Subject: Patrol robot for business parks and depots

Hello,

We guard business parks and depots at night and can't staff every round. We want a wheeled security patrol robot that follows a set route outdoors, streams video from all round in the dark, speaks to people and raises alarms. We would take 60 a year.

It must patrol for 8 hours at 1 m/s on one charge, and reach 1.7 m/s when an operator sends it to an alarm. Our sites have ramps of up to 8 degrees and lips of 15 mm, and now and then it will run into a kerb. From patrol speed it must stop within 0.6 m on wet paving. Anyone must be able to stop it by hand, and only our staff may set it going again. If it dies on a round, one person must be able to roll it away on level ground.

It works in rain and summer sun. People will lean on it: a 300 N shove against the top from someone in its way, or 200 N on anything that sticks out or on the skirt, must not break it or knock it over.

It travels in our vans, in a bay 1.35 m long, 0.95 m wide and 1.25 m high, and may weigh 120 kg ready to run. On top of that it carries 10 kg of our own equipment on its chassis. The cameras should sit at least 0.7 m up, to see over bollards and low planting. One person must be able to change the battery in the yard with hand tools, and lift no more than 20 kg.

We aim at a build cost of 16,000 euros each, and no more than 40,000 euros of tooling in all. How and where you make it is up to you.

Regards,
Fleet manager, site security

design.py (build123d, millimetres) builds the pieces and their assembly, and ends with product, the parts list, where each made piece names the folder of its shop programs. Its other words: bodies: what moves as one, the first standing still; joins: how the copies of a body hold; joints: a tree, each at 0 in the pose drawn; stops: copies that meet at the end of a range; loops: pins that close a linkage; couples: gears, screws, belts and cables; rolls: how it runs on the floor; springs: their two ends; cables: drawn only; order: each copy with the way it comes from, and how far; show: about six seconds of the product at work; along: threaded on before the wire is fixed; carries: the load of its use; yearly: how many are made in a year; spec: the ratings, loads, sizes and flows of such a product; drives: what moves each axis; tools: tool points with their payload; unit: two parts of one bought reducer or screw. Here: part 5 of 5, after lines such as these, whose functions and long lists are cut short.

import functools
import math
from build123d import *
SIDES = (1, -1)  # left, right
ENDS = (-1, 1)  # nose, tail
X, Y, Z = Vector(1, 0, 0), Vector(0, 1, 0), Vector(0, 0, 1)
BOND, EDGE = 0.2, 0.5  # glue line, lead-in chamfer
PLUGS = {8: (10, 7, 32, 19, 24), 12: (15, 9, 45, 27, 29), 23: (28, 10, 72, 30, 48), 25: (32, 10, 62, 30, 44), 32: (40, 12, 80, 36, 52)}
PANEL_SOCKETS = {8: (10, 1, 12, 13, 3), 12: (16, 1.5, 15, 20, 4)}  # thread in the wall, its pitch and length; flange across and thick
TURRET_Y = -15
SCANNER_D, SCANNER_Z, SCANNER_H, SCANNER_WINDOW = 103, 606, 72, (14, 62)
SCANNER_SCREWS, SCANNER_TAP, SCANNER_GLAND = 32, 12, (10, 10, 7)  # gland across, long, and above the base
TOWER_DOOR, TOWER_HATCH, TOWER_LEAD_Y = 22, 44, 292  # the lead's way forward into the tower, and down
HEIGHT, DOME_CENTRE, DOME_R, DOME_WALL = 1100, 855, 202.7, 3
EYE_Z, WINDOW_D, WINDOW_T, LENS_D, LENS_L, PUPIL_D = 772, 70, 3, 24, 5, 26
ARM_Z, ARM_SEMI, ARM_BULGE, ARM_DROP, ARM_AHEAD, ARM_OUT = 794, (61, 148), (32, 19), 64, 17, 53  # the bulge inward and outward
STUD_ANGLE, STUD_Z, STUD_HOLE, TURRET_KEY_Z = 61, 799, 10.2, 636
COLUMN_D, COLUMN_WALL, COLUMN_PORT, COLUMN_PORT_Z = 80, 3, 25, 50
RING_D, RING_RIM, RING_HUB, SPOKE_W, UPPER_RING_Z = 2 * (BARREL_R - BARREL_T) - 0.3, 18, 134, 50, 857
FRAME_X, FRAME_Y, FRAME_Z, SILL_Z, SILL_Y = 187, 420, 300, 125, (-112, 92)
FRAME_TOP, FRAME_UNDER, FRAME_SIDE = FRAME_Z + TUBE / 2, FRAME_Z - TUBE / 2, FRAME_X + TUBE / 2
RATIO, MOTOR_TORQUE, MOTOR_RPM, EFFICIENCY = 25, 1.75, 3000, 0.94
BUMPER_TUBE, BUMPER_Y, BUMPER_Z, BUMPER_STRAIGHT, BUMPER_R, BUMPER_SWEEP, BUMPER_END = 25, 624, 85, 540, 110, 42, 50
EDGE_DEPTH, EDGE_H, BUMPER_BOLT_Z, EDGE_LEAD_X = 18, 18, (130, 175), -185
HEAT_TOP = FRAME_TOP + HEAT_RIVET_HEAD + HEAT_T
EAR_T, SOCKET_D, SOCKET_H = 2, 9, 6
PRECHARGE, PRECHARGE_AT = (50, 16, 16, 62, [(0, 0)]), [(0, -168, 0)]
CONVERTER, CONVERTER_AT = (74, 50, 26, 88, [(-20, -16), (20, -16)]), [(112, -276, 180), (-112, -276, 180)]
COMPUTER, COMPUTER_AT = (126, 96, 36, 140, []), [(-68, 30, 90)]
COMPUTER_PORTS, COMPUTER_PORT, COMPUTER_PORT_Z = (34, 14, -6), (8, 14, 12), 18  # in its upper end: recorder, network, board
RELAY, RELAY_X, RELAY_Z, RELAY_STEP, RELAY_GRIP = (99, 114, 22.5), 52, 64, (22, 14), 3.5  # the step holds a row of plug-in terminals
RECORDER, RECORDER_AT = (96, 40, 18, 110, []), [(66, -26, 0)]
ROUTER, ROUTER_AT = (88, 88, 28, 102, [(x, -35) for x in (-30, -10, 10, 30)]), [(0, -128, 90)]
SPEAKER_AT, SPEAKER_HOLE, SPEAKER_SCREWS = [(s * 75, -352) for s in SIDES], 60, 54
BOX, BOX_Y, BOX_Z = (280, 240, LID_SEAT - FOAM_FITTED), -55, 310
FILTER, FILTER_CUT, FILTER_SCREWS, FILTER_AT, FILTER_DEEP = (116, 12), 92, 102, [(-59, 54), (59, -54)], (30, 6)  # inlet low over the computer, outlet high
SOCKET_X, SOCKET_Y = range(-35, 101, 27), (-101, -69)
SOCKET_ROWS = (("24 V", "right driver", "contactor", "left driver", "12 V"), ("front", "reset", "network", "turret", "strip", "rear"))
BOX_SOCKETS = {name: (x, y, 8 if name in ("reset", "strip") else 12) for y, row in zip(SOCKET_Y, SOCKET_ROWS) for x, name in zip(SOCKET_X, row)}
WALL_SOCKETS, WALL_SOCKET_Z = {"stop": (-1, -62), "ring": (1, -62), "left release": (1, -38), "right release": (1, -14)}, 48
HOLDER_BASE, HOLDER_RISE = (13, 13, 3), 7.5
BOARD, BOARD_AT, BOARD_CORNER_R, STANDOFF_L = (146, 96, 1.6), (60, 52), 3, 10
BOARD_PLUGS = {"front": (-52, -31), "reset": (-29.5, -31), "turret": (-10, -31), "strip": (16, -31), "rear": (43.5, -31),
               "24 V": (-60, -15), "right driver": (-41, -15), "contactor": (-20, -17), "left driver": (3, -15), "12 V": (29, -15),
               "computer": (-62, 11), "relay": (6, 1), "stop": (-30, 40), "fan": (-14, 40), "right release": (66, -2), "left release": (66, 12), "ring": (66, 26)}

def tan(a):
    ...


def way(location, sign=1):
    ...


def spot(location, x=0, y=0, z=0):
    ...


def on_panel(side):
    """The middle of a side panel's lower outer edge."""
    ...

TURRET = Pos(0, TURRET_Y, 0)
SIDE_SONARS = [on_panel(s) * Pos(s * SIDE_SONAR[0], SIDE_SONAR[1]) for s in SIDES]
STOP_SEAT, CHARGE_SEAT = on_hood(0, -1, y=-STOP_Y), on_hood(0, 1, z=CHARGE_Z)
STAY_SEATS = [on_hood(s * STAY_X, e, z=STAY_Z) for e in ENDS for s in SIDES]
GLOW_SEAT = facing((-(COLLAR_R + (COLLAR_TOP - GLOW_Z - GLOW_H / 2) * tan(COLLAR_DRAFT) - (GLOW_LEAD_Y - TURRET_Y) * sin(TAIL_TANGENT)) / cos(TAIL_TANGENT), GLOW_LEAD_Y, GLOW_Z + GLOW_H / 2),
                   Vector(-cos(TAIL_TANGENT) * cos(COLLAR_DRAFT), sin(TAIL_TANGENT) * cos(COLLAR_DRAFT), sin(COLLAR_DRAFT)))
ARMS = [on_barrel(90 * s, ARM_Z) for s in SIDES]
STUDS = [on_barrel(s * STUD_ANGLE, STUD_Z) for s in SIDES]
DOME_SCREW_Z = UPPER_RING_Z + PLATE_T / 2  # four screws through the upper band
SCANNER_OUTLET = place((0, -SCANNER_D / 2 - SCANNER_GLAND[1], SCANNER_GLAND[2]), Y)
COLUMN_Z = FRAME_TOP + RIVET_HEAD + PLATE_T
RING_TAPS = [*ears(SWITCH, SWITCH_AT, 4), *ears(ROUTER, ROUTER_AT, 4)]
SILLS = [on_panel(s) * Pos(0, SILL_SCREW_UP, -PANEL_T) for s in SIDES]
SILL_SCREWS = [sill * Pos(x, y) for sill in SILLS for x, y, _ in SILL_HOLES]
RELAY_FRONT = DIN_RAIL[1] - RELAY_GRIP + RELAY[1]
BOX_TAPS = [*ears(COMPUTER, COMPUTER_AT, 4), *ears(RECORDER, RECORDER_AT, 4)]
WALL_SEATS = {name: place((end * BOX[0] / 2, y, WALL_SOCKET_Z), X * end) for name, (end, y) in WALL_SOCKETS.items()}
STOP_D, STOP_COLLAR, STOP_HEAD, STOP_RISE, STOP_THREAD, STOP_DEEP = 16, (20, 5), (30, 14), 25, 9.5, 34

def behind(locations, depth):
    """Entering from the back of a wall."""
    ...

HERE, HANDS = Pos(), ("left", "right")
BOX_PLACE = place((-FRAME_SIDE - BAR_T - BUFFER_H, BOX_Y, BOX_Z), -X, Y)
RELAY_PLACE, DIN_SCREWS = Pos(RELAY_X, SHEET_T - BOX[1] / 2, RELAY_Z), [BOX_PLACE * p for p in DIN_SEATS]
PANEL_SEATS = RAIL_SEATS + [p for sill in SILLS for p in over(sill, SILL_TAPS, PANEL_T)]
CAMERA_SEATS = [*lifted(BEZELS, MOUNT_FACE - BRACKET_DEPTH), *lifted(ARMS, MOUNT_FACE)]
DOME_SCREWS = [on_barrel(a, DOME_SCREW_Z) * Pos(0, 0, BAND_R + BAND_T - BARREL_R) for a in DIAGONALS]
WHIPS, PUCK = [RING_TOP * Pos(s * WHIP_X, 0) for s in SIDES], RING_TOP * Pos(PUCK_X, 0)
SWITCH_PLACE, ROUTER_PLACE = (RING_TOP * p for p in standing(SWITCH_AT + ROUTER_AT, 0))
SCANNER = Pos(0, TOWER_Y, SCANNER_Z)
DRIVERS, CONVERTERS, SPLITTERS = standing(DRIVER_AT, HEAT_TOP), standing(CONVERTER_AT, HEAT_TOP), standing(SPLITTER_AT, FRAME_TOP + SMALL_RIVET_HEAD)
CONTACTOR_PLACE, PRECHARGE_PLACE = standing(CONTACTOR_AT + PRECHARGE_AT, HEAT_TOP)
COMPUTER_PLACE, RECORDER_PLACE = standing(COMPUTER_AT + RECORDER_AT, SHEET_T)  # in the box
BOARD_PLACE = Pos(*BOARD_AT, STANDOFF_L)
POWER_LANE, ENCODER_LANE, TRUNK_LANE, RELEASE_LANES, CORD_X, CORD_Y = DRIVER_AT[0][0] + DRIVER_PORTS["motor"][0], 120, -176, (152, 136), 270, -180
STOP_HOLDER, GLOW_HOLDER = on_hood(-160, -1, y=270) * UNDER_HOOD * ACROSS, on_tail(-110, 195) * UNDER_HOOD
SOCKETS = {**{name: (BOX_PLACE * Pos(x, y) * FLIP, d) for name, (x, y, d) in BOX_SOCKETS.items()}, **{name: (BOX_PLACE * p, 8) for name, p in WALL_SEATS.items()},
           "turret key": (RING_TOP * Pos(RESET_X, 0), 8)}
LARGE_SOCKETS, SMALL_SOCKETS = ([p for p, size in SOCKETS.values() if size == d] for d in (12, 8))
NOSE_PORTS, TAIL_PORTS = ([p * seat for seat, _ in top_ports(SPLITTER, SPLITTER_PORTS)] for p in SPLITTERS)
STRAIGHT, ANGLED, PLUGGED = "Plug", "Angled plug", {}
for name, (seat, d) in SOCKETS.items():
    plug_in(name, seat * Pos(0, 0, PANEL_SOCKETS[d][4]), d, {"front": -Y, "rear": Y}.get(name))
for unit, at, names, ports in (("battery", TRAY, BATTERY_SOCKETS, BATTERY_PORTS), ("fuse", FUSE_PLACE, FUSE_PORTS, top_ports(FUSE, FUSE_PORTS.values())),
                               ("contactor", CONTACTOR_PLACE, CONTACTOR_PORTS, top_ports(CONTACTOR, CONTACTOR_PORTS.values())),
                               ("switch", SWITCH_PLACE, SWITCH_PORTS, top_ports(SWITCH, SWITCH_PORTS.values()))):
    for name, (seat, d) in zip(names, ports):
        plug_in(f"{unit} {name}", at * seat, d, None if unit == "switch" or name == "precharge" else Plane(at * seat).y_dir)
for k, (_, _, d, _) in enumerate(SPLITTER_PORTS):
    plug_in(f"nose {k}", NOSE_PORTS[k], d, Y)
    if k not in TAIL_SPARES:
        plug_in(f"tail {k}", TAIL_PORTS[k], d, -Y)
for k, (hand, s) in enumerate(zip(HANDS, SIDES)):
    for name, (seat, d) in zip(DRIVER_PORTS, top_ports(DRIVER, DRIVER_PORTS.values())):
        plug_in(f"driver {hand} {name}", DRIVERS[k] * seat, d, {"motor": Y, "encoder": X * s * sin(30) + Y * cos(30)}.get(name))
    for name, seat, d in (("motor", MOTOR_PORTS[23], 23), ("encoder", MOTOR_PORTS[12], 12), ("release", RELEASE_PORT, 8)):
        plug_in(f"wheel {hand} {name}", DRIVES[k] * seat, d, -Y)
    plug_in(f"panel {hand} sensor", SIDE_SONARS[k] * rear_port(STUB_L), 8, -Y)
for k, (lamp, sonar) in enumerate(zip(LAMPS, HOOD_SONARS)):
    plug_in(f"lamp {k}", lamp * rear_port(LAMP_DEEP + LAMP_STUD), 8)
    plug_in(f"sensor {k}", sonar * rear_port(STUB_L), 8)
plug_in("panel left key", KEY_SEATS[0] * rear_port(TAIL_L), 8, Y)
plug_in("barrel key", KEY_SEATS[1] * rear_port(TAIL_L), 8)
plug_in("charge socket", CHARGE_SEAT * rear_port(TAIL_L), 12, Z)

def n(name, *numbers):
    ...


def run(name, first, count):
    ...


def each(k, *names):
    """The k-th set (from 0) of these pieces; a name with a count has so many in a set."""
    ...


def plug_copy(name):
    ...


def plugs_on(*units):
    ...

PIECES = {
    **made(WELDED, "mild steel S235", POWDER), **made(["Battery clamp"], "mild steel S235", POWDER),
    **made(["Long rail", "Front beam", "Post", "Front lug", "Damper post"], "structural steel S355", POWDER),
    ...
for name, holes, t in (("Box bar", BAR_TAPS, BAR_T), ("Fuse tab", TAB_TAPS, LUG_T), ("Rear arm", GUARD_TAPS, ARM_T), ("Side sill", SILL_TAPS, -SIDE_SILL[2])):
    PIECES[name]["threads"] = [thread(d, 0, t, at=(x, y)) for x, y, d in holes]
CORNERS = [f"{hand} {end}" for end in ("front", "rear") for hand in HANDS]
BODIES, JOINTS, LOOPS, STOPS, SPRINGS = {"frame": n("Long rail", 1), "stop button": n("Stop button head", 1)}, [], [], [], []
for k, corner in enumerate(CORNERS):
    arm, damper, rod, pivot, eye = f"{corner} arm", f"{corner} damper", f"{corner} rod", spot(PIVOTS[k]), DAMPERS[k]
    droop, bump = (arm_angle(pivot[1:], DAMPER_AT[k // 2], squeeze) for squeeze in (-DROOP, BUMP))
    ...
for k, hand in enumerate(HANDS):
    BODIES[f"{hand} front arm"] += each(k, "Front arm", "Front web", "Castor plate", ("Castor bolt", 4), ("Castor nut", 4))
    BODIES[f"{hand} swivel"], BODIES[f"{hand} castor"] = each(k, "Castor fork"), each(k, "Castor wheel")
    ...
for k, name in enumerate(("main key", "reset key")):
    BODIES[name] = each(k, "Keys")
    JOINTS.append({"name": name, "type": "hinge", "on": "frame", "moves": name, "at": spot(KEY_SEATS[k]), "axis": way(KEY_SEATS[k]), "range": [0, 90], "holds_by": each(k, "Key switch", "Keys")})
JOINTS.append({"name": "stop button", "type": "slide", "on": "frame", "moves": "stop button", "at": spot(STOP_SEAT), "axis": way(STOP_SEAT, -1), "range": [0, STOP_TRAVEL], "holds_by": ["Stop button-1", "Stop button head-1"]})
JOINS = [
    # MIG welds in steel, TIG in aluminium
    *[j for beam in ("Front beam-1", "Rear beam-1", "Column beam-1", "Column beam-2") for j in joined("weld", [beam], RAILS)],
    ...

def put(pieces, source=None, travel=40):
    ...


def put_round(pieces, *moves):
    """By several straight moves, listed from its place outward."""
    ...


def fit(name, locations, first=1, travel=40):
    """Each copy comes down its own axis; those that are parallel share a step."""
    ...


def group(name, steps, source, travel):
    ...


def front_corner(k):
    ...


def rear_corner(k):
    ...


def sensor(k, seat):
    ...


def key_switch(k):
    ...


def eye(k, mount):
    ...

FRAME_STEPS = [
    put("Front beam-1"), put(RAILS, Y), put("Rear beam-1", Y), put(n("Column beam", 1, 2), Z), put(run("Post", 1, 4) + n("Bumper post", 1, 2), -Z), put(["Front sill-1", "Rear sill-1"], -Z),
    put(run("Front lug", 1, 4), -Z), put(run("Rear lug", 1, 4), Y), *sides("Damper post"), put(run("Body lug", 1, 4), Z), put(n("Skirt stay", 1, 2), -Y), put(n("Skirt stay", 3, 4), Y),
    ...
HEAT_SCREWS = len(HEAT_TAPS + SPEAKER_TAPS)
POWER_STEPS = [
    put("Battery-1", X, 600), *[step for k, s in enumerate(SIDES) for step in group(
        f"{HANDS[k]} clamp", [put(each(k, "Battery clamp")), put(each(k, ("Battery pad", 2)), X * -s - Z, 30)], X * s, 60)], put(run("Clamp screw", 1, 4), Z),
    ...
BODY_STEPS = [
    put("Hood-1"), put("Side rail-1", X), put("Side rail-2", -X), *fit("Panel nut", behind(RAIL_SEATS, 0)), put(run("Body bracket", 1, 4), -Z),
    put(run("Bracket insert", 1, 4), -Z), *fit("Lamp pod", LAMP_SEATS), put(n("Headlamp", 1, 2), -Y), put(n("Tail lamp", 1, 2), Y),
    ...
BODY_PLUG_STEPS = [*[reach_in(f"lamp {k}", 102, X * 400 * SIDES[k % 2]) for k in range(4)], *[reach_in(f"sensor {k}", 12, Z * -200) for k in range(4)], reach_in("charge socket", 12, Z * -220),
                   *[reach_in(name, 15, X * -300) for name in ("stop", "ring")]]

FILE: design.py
TURRET_STEPS = [
    *group("column", [put("Column foot-1"), put("Column-1", Z), put("Lower ring-1", Z, 280), put("Column cap-1", Z), put(n("Guide pin", 1, 2), Z), {"put": ["Ring trim-1"], "in_place": "wound"}], Z, 200),
    put(run("Column screw", 1, 4), Z), put("Grommet-1", Y),
    *group("turret", [put("Barrel-1"), put("Upper ring-1", Z), put("Lower band-1", -Z, 120), *key_switch(1), *fit("Microphone", STUDS), *fit("Microphone nut", behind(STUDS, 0)),
                      *eye(0, "Camera bracket-1"), *eye(1, "Camera bracket-2"), *eye(2, "Camera strap-1"), *eye(3, "Camera strap-2"),
                      put(n("Radio antenna", 1, 2) + ["Satellite antenna-1", "Camera switch-1", "Router-1", "Reset socket-2"], Z),
                      put(n("Radio antenna nut", 1, 2) + ["Satellite antenna nut-1"] + n("Socket nut M10", len(SMALL_SOCKETS)), -Z), put_round(plugs_on("barrel"), Y * 12, Z * -200),
                      put(run("Unit screw", HEAT_SCREWS + len(BOX_TAPS) + 1, len(RING_TAPS)) + ["Port cap M12-1"], Z)], Z, 400),
    put(run("Ring screw", 1, 4) + plugs_on("switch") + [plug_copy("turret key")], Z), *group("dome", [put("Dome-1"), put("Upper band-1", -Z)], Z, 150), *fit("Dome screw", DOME_SCREWS)]
# Screws, nuts and studs without a nylon ring are set with medium threadlocker. Cover screws are left dry.
# Service: the battery slides out behind the left panel, where its plugs and the fuse block face the opening; its short lead comes off at both ends.
# The box's lid, with the board and its fuses behind it, lies behind the right panel; the safety relay slides off its rail toward it.
# Dampers, drivers, plugs and lamp nuts are reached through either, and a wheel comes out once the side sill is off; a rear damper follows its wheel and mudguard.
# Cameras, switch and router are reached under the dome, which comes off by itself.
# The harness stays on the frame. A side panel comes 0.5 m away on its spiral cords, and is unplugged on its own back. The body's lamps, sensors and charge socket are unplugged on theirs,
# its stop button and light ring at the box's end walls, and the turret and the scanner under the dome.
ORDER = [
    *FRAME_STEPS, *POWER_STEPS, *front_corner(0), *front_corner(1), *rear_corner(0), *rear_corner(1),
    *group("body", BODY_STEPS, Z, 350), put(run("Body screw", 1, 4), -Z),
    *BODY_PLUG_STEPS, *TURRET_STEPS,
    *[step for k, s in enumerate(SIDES) for step in (put(each(k, "Rim", "Tyre"), X * s, 160), put(each(k, ("Wheel screw", 4)), X * s))], *fit("Side sill", SILLS), *fit("Sill screw", SILL_SCREWS),
    *group("left side", [put("Left panel-1"), *sensor(4, SIDE_SONARS[0]), *key_switch(0), put(plugs_on("panel left"), way(on_panel(1), -1))], way(on_panel(1)), 100),
    *group("right side", [put("Right panel-1"), *sensor(5, SIDE_SONARS[1]), put(plugs_on("panel right"), way(on_panel(-1), -1))], way(on_panel(-1)), 100), *fit("Panel screw", PANEL_SEATS)]


def cable(d, corners, colour="black", on=()):
    """A cable through these corners, each rounded to 3.5 diameters. "on" names the body of its first corners; the others stay with the frame."""
    points, bodies = [Vector(c) for c in corners], [*on, *["frame"] * len(corners)]
    runs = [(b - a).normalized() for a, b in zip(points, points[1:])]
    through = [(bodies[0], points[0], runs[0])]
    for body, corner, before, after in zip(bodies[1:], points[1:], runs, runs[1:]):
        reach = 3.5 * d * tan(before.get_angle(after) / 2)
        through += [(body, corner - before * reach, before), (body, corner + after * reach, after)]
    through.append(("frame", points[-1], runs[-1]))
    through = [a for a, b in zip(through, through[1:]) if (a[1] - b[1]).length > 2 or a is through[0]] + through[-1:]
    return {"d": d, "finish": f"{colour} rubber", "through": [[body, [round(v, 1) for v in p], [round(v, 3) for v in run]] for body, p, run in through]}


def outlet(location, unit, k, z):
    """A unit's k-th lead outlet, and the corner at that height above it."""
    x, y, top = spot(location, *unit[4][k], unit[2] + SOCKET_H)
    return [(x, y, top), (x, y, z)]


def lead(location, depth, length):
    """From the back of a fitting, straight on."""
    return [spot(location, z=-depth), spot(location, z=-depth - length)]


def plug_lead(name, length):
    """Where the lead leaves a plug, and the corner that far on."""
    kind, d, seat = PLUGGED[name]
    _, _, straight, height, reach = PLUGS[d]
    return [spot(seat, z=straight + on) if kind == STRAIGHT else spot(seat, 0, reach + on, height) for on in (0, length)]


def rising_lead(name, z):
    x, y, top = plug_lead(name, 0)[0]
    return [(x, y, top), (x, y, z)]


def held(holder):
    """Straight through a tie mount."""
    return [spot(holder, 0, 30 * e, HOLDER_RISE) for e in ENDS]


def spiral(start, first, second, d=4, turns=10, pitch=5):
    """The corners of a spiral cord that runs forward from there; each turn goes out these two ways and back."""
    round_trip = (Vector(), first, first + second, second)
    return [Vector(start) + round_trip[k % 4] * 7 * d - Y * pitch * k / 4 for k in range(4 * turns + 1)]


def board_plug(name, z):
    x, y, top = spot(BOARD_PLACE, *BOARD_PLUGS[name], BOARD[2])
    return [(x, y, top), (x, y, z)]


def boxed(points):
    return [spot(BOX_PLACE, *p) for p in points]


def in_turret(*points):
    return [spot(TURRET, *p) for p in points]


def box_lead(name, x):
    """From a straight plug on the box, inboard to that x."""
    start = plug_lead(name, 0)[0]
    return [start, (x, *start[1:])]


def socket_tail(name, z):
    """From the back of a socket, inside the box."""
    x, y, d = BOX_SOCKETS[name]
    return [(x, y, PANEL_SOCKETS[d][2]), (x, y, z)]


def wall_tail(name, length):
    return lead(WALL_SEATS[name], PANEL_SOCKETS[8][2], length)


def computer_port(k, length):
    return [spot(COMPUTER_PLACE, x - COMPUTER[0] / 2, COMPUTER_PORTS[k], COMPUTER_PORT_Z) for x in (COMPUTER_PORT[0], -length)]


def link(d, start, end, colour="black"):
    return cable(d, start + end[::-1], colour)


def up_the_column(name, x, rise, z):
    """In at the column's port, beside the other leads, and up to that port of the switch."""
    return [(x, TURRET_Y - 2 * rise, PORT_Z + rise), (x, TURRET_Y - 2 * rise, 880), *in_turret((3 * x, -2 * rise, z)), *rising_lead(f"switch {name}", z)[::-1]]


TOP_ROW, LOW_ROW = (BOX_Z - y for y in SOCKET_Y)
ON_FRAME, ON_PLATE, UNDER_FRAME, PORT_Z = FRAME_TOP + HOLDER_RISE, HEAT_TOP + HOLDER_RISE, FRAME_UNDER - HOLDER_RISE, COLUMN_Z + COLUMN_PORT_Z
BRANCH_Z, TRUNK_Z = (spot(NOSE_PORTS[0])[2] + PLUGS[d][3] for d in (8, 12))
RESET_WAY = (-6.3, PORT_Z + 3.6)  # through the column's port, beside the three thick leads
CABLES = [
    # 48 V
    link(14, plug_lead("battery power", 62), rising_lead("fuse battery", 255), "red"),
    link(14, rising_lead("fuse contactor", 436), [*plug_lead("contactor power", 12), (130, -197, 434)], "red"),
    *[link(12, rising_lead(f"fuse {hand}", 422), rising_lead(f"driver {hand} supply", 466), "red") for hand in HANDS],
    link(6, rising_lead("fuse 12 V", 384), outlet(CONVERTERS[0], CONVERTER, 1, 378)),
    link(6, [*rising_lead("fuse 24 V", 384), (150, -305, 378), (-60, -305, 378)], outlet(CONVERTERS[1], CONVERTER, 0, 378)),
    link(4, outlet(PRECHARGE_PLACE, PRECHARGE, 0, 426), rising_lead("contactor precharge", 426), "red"),
    link(8, [*rising_lead("battery charge", 268), (215, 125, 268), *[(x, y, UNDER_FRAME) for x, y in ((FRAME_X, 170), (FRAME_X, 380), (0, 380), (0, 468))]], plug_lead("charge socket", 20)),
    link(4, [*plug_lead("battery key", 30), *[(x, y, UNDER_FRAME) for x, y in ((FRAME_X, CORD_Y + 20), (FRAME_X, -215), (240, -215))], (344, -215, 333), *spiral((344, -247, 333), -X, -Z)],
         plug_lead("panel left key", 0)[:1]),
    # 24 V and the stop circuit
    link(6, box_lead("24 V", -132), outlet(CONVERTERS[1], CONVERTER, 1, TOP_ROW)),
    link(6, box_lead("right driver", -109), rising_lead("driver right control", 423), "violet"),
    link(5, [*box_lead("contactor", -92), (-92, -125, TOP_ROW)], plug_lead("contactor coil", 85)),
    link(6, [*box_lead("left driver", -76), (-76, -104, TOP_ROW), (100, -104, TOP_ROW)], rising_lead("driver left control", 425), "violet"),
    link(4, [*box_lead("reset", -55), (-55, 50, LOW_ROW), *[(RESET_WAY[0], y, RESET_WAY[1]) for y in (50, 2)], (RESET_WAY[0], 2, 925)], rising_lead("turret key", 925), "yellow"),
    link(4, [*lead(SOCKETS["turret key"][0], PANEL_SOCKETS[8][2], 30), (-70, -75, 760), (-70, -125, TURRET_KEY_Z)], plug_lead("barrel key", 34), "yellow"),
    link(4, [*plug_lead("stop", 32), *held(STOP_HOLDER)[::-1], (-50, -300, 395)], lead(STOP_SEAT, STOP_DEEP, 20), "yellow"),
    link(4, [*box_lead("strip", -164), (-164, 120, LOW_ROW), (-164, 120, UNDER_FRAME), *[(-FRAME_X, y, UNDER_FRAME) for y in (175, 375)], (-164, 385, 130), (-164, 450, 110)],
         [(EDGE_LEAD_X, y, BUMPER_Z) for y in (BUMPER_Y + BUMPER_TUBE / 2, 510)], "yellow"),
    # 12 V and signals
    link(7, [*box_lead("12 V", -60), (-60, -88, TOP_ROW), (132, -88, TOP_ROW)], outlet(CONVERTERS[0], CONVERTER, 0, TOP_ROW)),
    link(7, [*plug_lead("front", 20), *[(TRUNK_LANE, y, ON_PLATE) for y in (-205, -304)], (-130, -316, TRUNK_Z)], plug_lead("nose 0", 75), "grey"),
    link(7, [*plug_lead("rear", 20), (-168, 195, ON_FRAME), *[(-FRAME_X, y, ON_FRAME) for y in (232, 328)], (-110, 335, TRUNK_Z)], plug_lead("tail 0", 56), "grey"),
    cable(6, [*box_lead("network", -75), (-75, 66, LOW_ROW), (-6, 66, PORT_Z - 2), *up_the_column("network", -6, -2, 975)], "blue"),
    cable(6, [*box_lead("turret", -100), (-100, 80, LOW_ROW), (6, 80, PORT_Z - 2), *up_the_column("turret", 6, -2, 975)]),
    cable(6, [spot(SCANNER * SCANNER_OUTLET), (0, TOWER_LEAD_Y, SCANNER_Z + SCANNER_GLAND[2]), (0, TOWER_LEAD_Y, PORT_Z + 6), *up_the_column("scanner", 0, 6, 990)], "blue"),
    link(3, [*lead(GLOW_SEAT, -BOND, 25), *held(GLOW_HOLDER)], plug_lead("ring", 25)),
    link(3, [(-30, -335, 335), (-42, -335, 335), (-42, -335, BRANCH_Z)], plug_lead("nose 2", 44)),
    link(3, [(SPEAKER_AT[0][0], -338, z) for z in (HEAT_TOP + 29, 368)], plug_lead("nose 1", 44)),
    link(3, *[[(x, y + reach, 343) for reach in (23, 39)] for x, y in SPEAKER_AT]),
    # In the box
    *[link(5 if name == "12 V" else 4, boxed(socket_tail(name, z)), boxed(board_plug(name, z)), "grey") for row, z in zip(SOCKET_ROWS, (42, 36)) for name in row if name != "network"],
    *[link(4, boxed([*wall_tail(name, run_in), (wall_tail(name, run_in)[1][0], *board_plug(name, WALL_SOCKET_Z)[1][1:])]), boxed(board_plug(name, WALL_SOCKET_Z)), "grey")
      for name, run_in in (("right release", 30), ("left release", 36), ("ring", 42), ("stop", 118))],
    link(5, boxed([*computer_port(1, 52), (-45, -85, 34), (-16, -85, 34)]), boxed(socket_tail("network", 34)), "blue"),
    link(5, boxed([*computer_port(0, 40), (-102, -73, 57), (-102, -6, 57), (-2, -6, 57)]), boxed(board_plug("computer", 57))),
    link(3, boxed([*computer_port(2, 21), (-12, -54, 14)]), boxed([spot(RECORDER_PLACE, x - RECORDER[0] / 2, 0, (RECORDER[2] + EAR_T) / 2) for x in (COMPUTER_PORT[0], -30)])),
    *[link(5, boxed([spot(RELAY_PLACE, s * (RELAY[0] - RELAY_STEP[0]) / 2, RELAY_FRONT + y) for y in (-RELAY_STEP[1], 10)]), boxed([(x + 6 * s, y, z) for x, y, z in board_plug("relay", RELAY_Z)]), "yellow")
      for s in SIDES],
    link(3, boxed(board_plug("fan", 70)), boxed([(FILTER_AT[0][0] + FILTER_CUT / 2, *board_plug("fan", 70)[1][1:])])),
    # In the turret
    link(6, [*lead(CAMERA_SEATS[0], 0, 50), *in_turret((134, -40, 745), (134, 58, 745), (134, 58, 945), (112, 105, 978))], rising_lead("switch front", 978), "blue"),
    link(6, [*lead(CAMERA_SEATS[1], 0, 50), *in_turret((-134, 58, EYE_Z), (-134, 58, 945), (-112, 105, 978))], rising_lead("switch rear", 978), "blue"),
    link(6, outlet(ROUTER_PLACE, ROUTER, 3, 1000), rising_lead("switch router", 1000), "blue"),
    link(3, [*lead(PUCK, 20, 25), *in_turret((80, -70, 820), (80, -70, 925))], outlet(ROUTER_PLACE, ROUTER, 2, 925)),
]
for k, (hand, s) in enumerate(zip(HANDS, SIDES)):
    arm, sensor_x, _, sensor_z = f"{hand} rear arm", *plug_lead(f"panel {hand} sensor", 0)[0]
    CABLES += [
        *[cable(d, [*plug_lead(f"wheel {hand} {name}", out), (s * lane, 160, 200), (s * lane, 100, 200), (s * lane, 100, ON_FRAME), (s * lane, -70, ON_FRAME), *rise,
                    *plug_lead(f"driver {hand} {name}", back)[::-1]], colour, [arm] * 3)
          for name, d, lane, out, rise, back, colour in (("motor", 8, POWER_LANE, 18, [], 26, "orange"), ("encoder", 6, ENCODER_LANE, 37, [(s * ENCODER_LANE, -115, 381)], 11, "green"))],
        cable(4, [*plug_lead(f"wheel {hand} release", 25), (s * 37, RELEASE_LANES[k], 200), *[(x, RELEASE_LANES[k], ON_FRAME) for x in (-90, -225)], *plug_lead(f"{hand} release", RELEASE_LANES[k] - 120)[::-1]], "yellow", [arm] * 2),
        link(4, [plug_lead(f"panel {hand} sensor", 0)[0], *spiral((sensor_x, -245, sensor_z), X * -s, Z), (sensor_x, -328, sensor_z), (s * 320, -385, ON_FRAME),
                 *[(s * x, -FRAME_Y, ON_FRAME) for x in (CORD_X + 30, 160)], (s * 128, -408, 330), (s * 126, -364, BRANCH_Z)], plug_lead(f"nose {3 + k}", 32)),
        link(6, [*lead(CAMERA_SEATS[2 + k], 0, 60), *in_turret((s * 108, 48, ARM_Z), (s * 108, 48, 975))], rising_lead(f"switch {hand}", 975), "blue"),
        link(3, lead(STUDS[k], 14, 30), lead(CAMERA_SEATS[2 + k] * Pos(-6 * s, 0), 0, 40)),
        link(3, [*lead(WHIPS[k], 18, 25), *in_turret((s * 110, -90, 822), (s * 110, -90, 925))], outlet(ROUTER_PLACE, ROUTER, 1 - k, 925))]
    for j, (end, e, side) in enumerate(zip(("nose", "tail"), ENDS, (k, 1 - k))):
        CABLES += [link(4, [*plug_lead(f"lamp {2 * j + k}", 16), (s * 110, e * 434, 345), (s * 110, e * 380, BRANCH_Z)], plug_lead(f"{end} {7 + side}", 16)),
                   link(4, [*plug_lead(f"sensor {2 * j + k}", 20), (s * 170, e * 455, 318), (s * 118, e * 430, 326), (s * 118, e * 372, BRANCH_Z)], plug_lead(f"{end} {5 + side}", 24))]

WHEEL_TORQUE = round(MOTOR_TORQUE * RATIO * EFFICIENCY)
product = {
    "name": "Wheeled security patrol robot",
    "yearly": 60,
    "pieces": PIECES,
    "bodies": BODIES,
    "joins": JOINS,
    "joints": JOINTS,
    "loops": LOOPS,
    "stops": STOPS,
    "springs": SPRINGS,
    "couples": [{"follows": f"{hand} rotor", "drive": f"{hand} wheel", "ratio": RATIO, "between": each(k, "Reducer input", "Reducer output"), "unit": True} for k, hand in enumerate(HANDS)],
    # 1.95 m/s, and torque for 30 degrees; but the low bumper rates it for ramps of 10. Only the rear wheels brake, so the computer, by its inertial unit, goes down nose first
    # at 8 degrees and 0.5 m/s at most (0.3 m to stop on wet paving), and tail first on anything steeper.
    # It travels nose first, and patrols at 1 m/s (0.45 m to stop, with 0.15 s to sense it); 1.95 m/s (1.4 m, of the range sensors' 3) is only for a remote driver.
    # Tail first it is held to 0.5 m/s (0.12 m), behind the tail's own low range sensors and the scanner. Either way its motors slow it to 0.15 m/s near an obstacle, from which
    # it stops within 10 of the strip's 18 mm. Steps are taken nose first, with the castors trailing; stopped at a wet one that is marked on its route,
    # it backs off 0.5 m and takes it at 1 m/s, once; stopped anywhere else, it stands still and calls the operator.
    "drives": [{"joint": f"{hand} wheel", "by": each(k, "Motor stator", "Motor rotor"), "rated": WHEEL_TORQUE, "peak": 2 * WHEEL_TORQUE, "speed": MOTOR_RPM * 6 / RATIO, "brake": True} for k, hand in enumerate(HANDS)],

    "rolls": {"along": [0, -1, 0], "wheels": [[f"{hand} {part}", f"{piece}-{k + 1}"] for part, piece in (("wheel", "Tyre"), ("castor", "Castor wheel")) for k, hand in enumerate(HANDS)]},
    "tools": [{"on": "Column foot-1", "at": [0, TURRET_Y, COLUMN_Z], "payload_kg": 10}],
    "carries": [{"on": n("Column beam", 1, 2), "newtons": 100}],
    # Rails
    #   48 V, 60 A: battery, by one two-core lead (10 mm2, M32 plugs) to the fuse block; out to the contactor and back by another; on by 30 A fuses to the two servo drivers
    #     (30 A peak each; two cores of 6 mm2, M25 plugs). Ahead of the contactor, by 5 A fuses to the converters.
    #     The precharge resistor lies across the contactor and keeps the drivers' capacitors full; its 0.8 A can't move the robot.
    #     The main key reaches the battery's isolator by its own lead, and the charge socket its protection board.
    #   24 V, 5 A: its converter, to the motion board (3 A fuse); from there safety relay, drivers' logic, brakes and contactor coil, 1.8 A in all.
    #   12 V, 15 A: its converter, to the motion board, with a fuse for each branch: computer and recorder 2.4 A (5 A), turret 3.4 A (5 A), front trunk 1.4 A (2 A),
    #     rear trunk and light ring 1 A (2 A), controller, permit relays and filter fan 0.4 A (1 A).
    #   5 V, 0.5 A: regulator on the motion board, for its controller.
    #   PoE, 30 W: camera switch, to four cameras, scanner and router.
    # Loads and inputs
    #   Each wheel motor and its brake: its servo driver, by the orange cable (3 phases of 2.5 mm2, brake pair, M23 plugs). Each encoder: the same driver, by the green cable.
    #   Each servo driver: its own violet lead from the box, with CAN, 24 V for its logic, two safe-torque-off lines, and the only supply of its brake.
    #   Emergency stop, which latches: stop button, contact strip and the two release switches, two channels each, by their own yellow leads, in series to the safety relay.
    #     Its four contacts feed the two safe-torque-off lines, the brakes and the contactor's coil. When they open, the torque goes and the brakes' springs close at once,
    #     whatever the 48 V bus holds. Cameras and radio stay on.
    #   Reset: the turret's key, turned and turned back, in series with the contactor's mirror contact. A welded contactor bars it, and so does a brake lever that is still pulled.
    #   Protective stop, which resets itself: the board's two permit relays lie after the safety relay, one in each safe-torque-off line and both in the brakes' line. The controller
    #     drops them when a range sensor finds something within the stopping distance, or the computer falls silent, and closes them again when the way has been clear and the
    #     computer heard for 2 s. Safety relay and contactor stay in meanwhile; the permit relays can't feed what the safety relay has cut.
    #   Nose and side range sensors, headlamps, fan, loudspeakers: nose splitter and front trunk, to the board. Tail range sensors and lamps: tail splitter and rear trunk.
    #     Light ring and filter fan: the board, by their own leads.
    #   Computer: CAN and audio to the board, USB to the recorder, Ethernet up the column to the camera switch. Microphones: the side cameras' audio inputs. Antennas: the router.
    # Heat: the filter fan draws 15 m3/h from under the skirt over the computer and through the box, whose 33 W warm it by 7 K. Switch and router shed theirs through ring and barrel.
    "cables": CABLES,
    "order": ORDER,
    "show": [{"light": True, "seconds": 0.5}, {"move": {"roll": 700}, "seconds": 2},
             {"move": {f"{corner} arm": 5 for corner in CORNERS}, "seconds": 0.5}, {"move": {f"{corner} arm": 0 for corner in CORNERS}, "seconds": 0.5},
             {"move": {"left swivel": 180, "right swivel": 180}, "seconds": 1}, {"move": {"roll": 0}, "seconds": 2}],
    # The body is a rain cover that is open below; each unit under it is sealed in itself. Loads: peak drive torque, and a passer-by's push or pull.
    # Energy: 146 W of electrics through 90 % converters and 30 W to roll at 1 m/s are 192 W. The pack's 1920 Wh, used to 90 %, last 9 h: 8, and a reserve for slopes, cold and age.
    "spec": {"grams": 95000, "size": [830, 1205, HEIGHT], "volts": 48, "watts": 192, "run_hours": 8,
             "loads": [{"joint": "left wheel", "newton_metres": 2 * WHEEL_TORQUE}, {"on": "Upper ring-1", "newtons": 300, "way": [0, 1, 0], "at": [0, TURRET_Y - RING_D / 2, DOME_SCREW_Z]},
                       {"on": "Left arm-1", "newtons": 200, "way": [1, 0, 0], "at": spot(ARMS[0], -45, -180, ARM_OUT)},
                       {"on": "Hood-1", "newtons": 200, "way": [0, 1, 0], "at": spot(STAY_SEATS[0])}]},
}
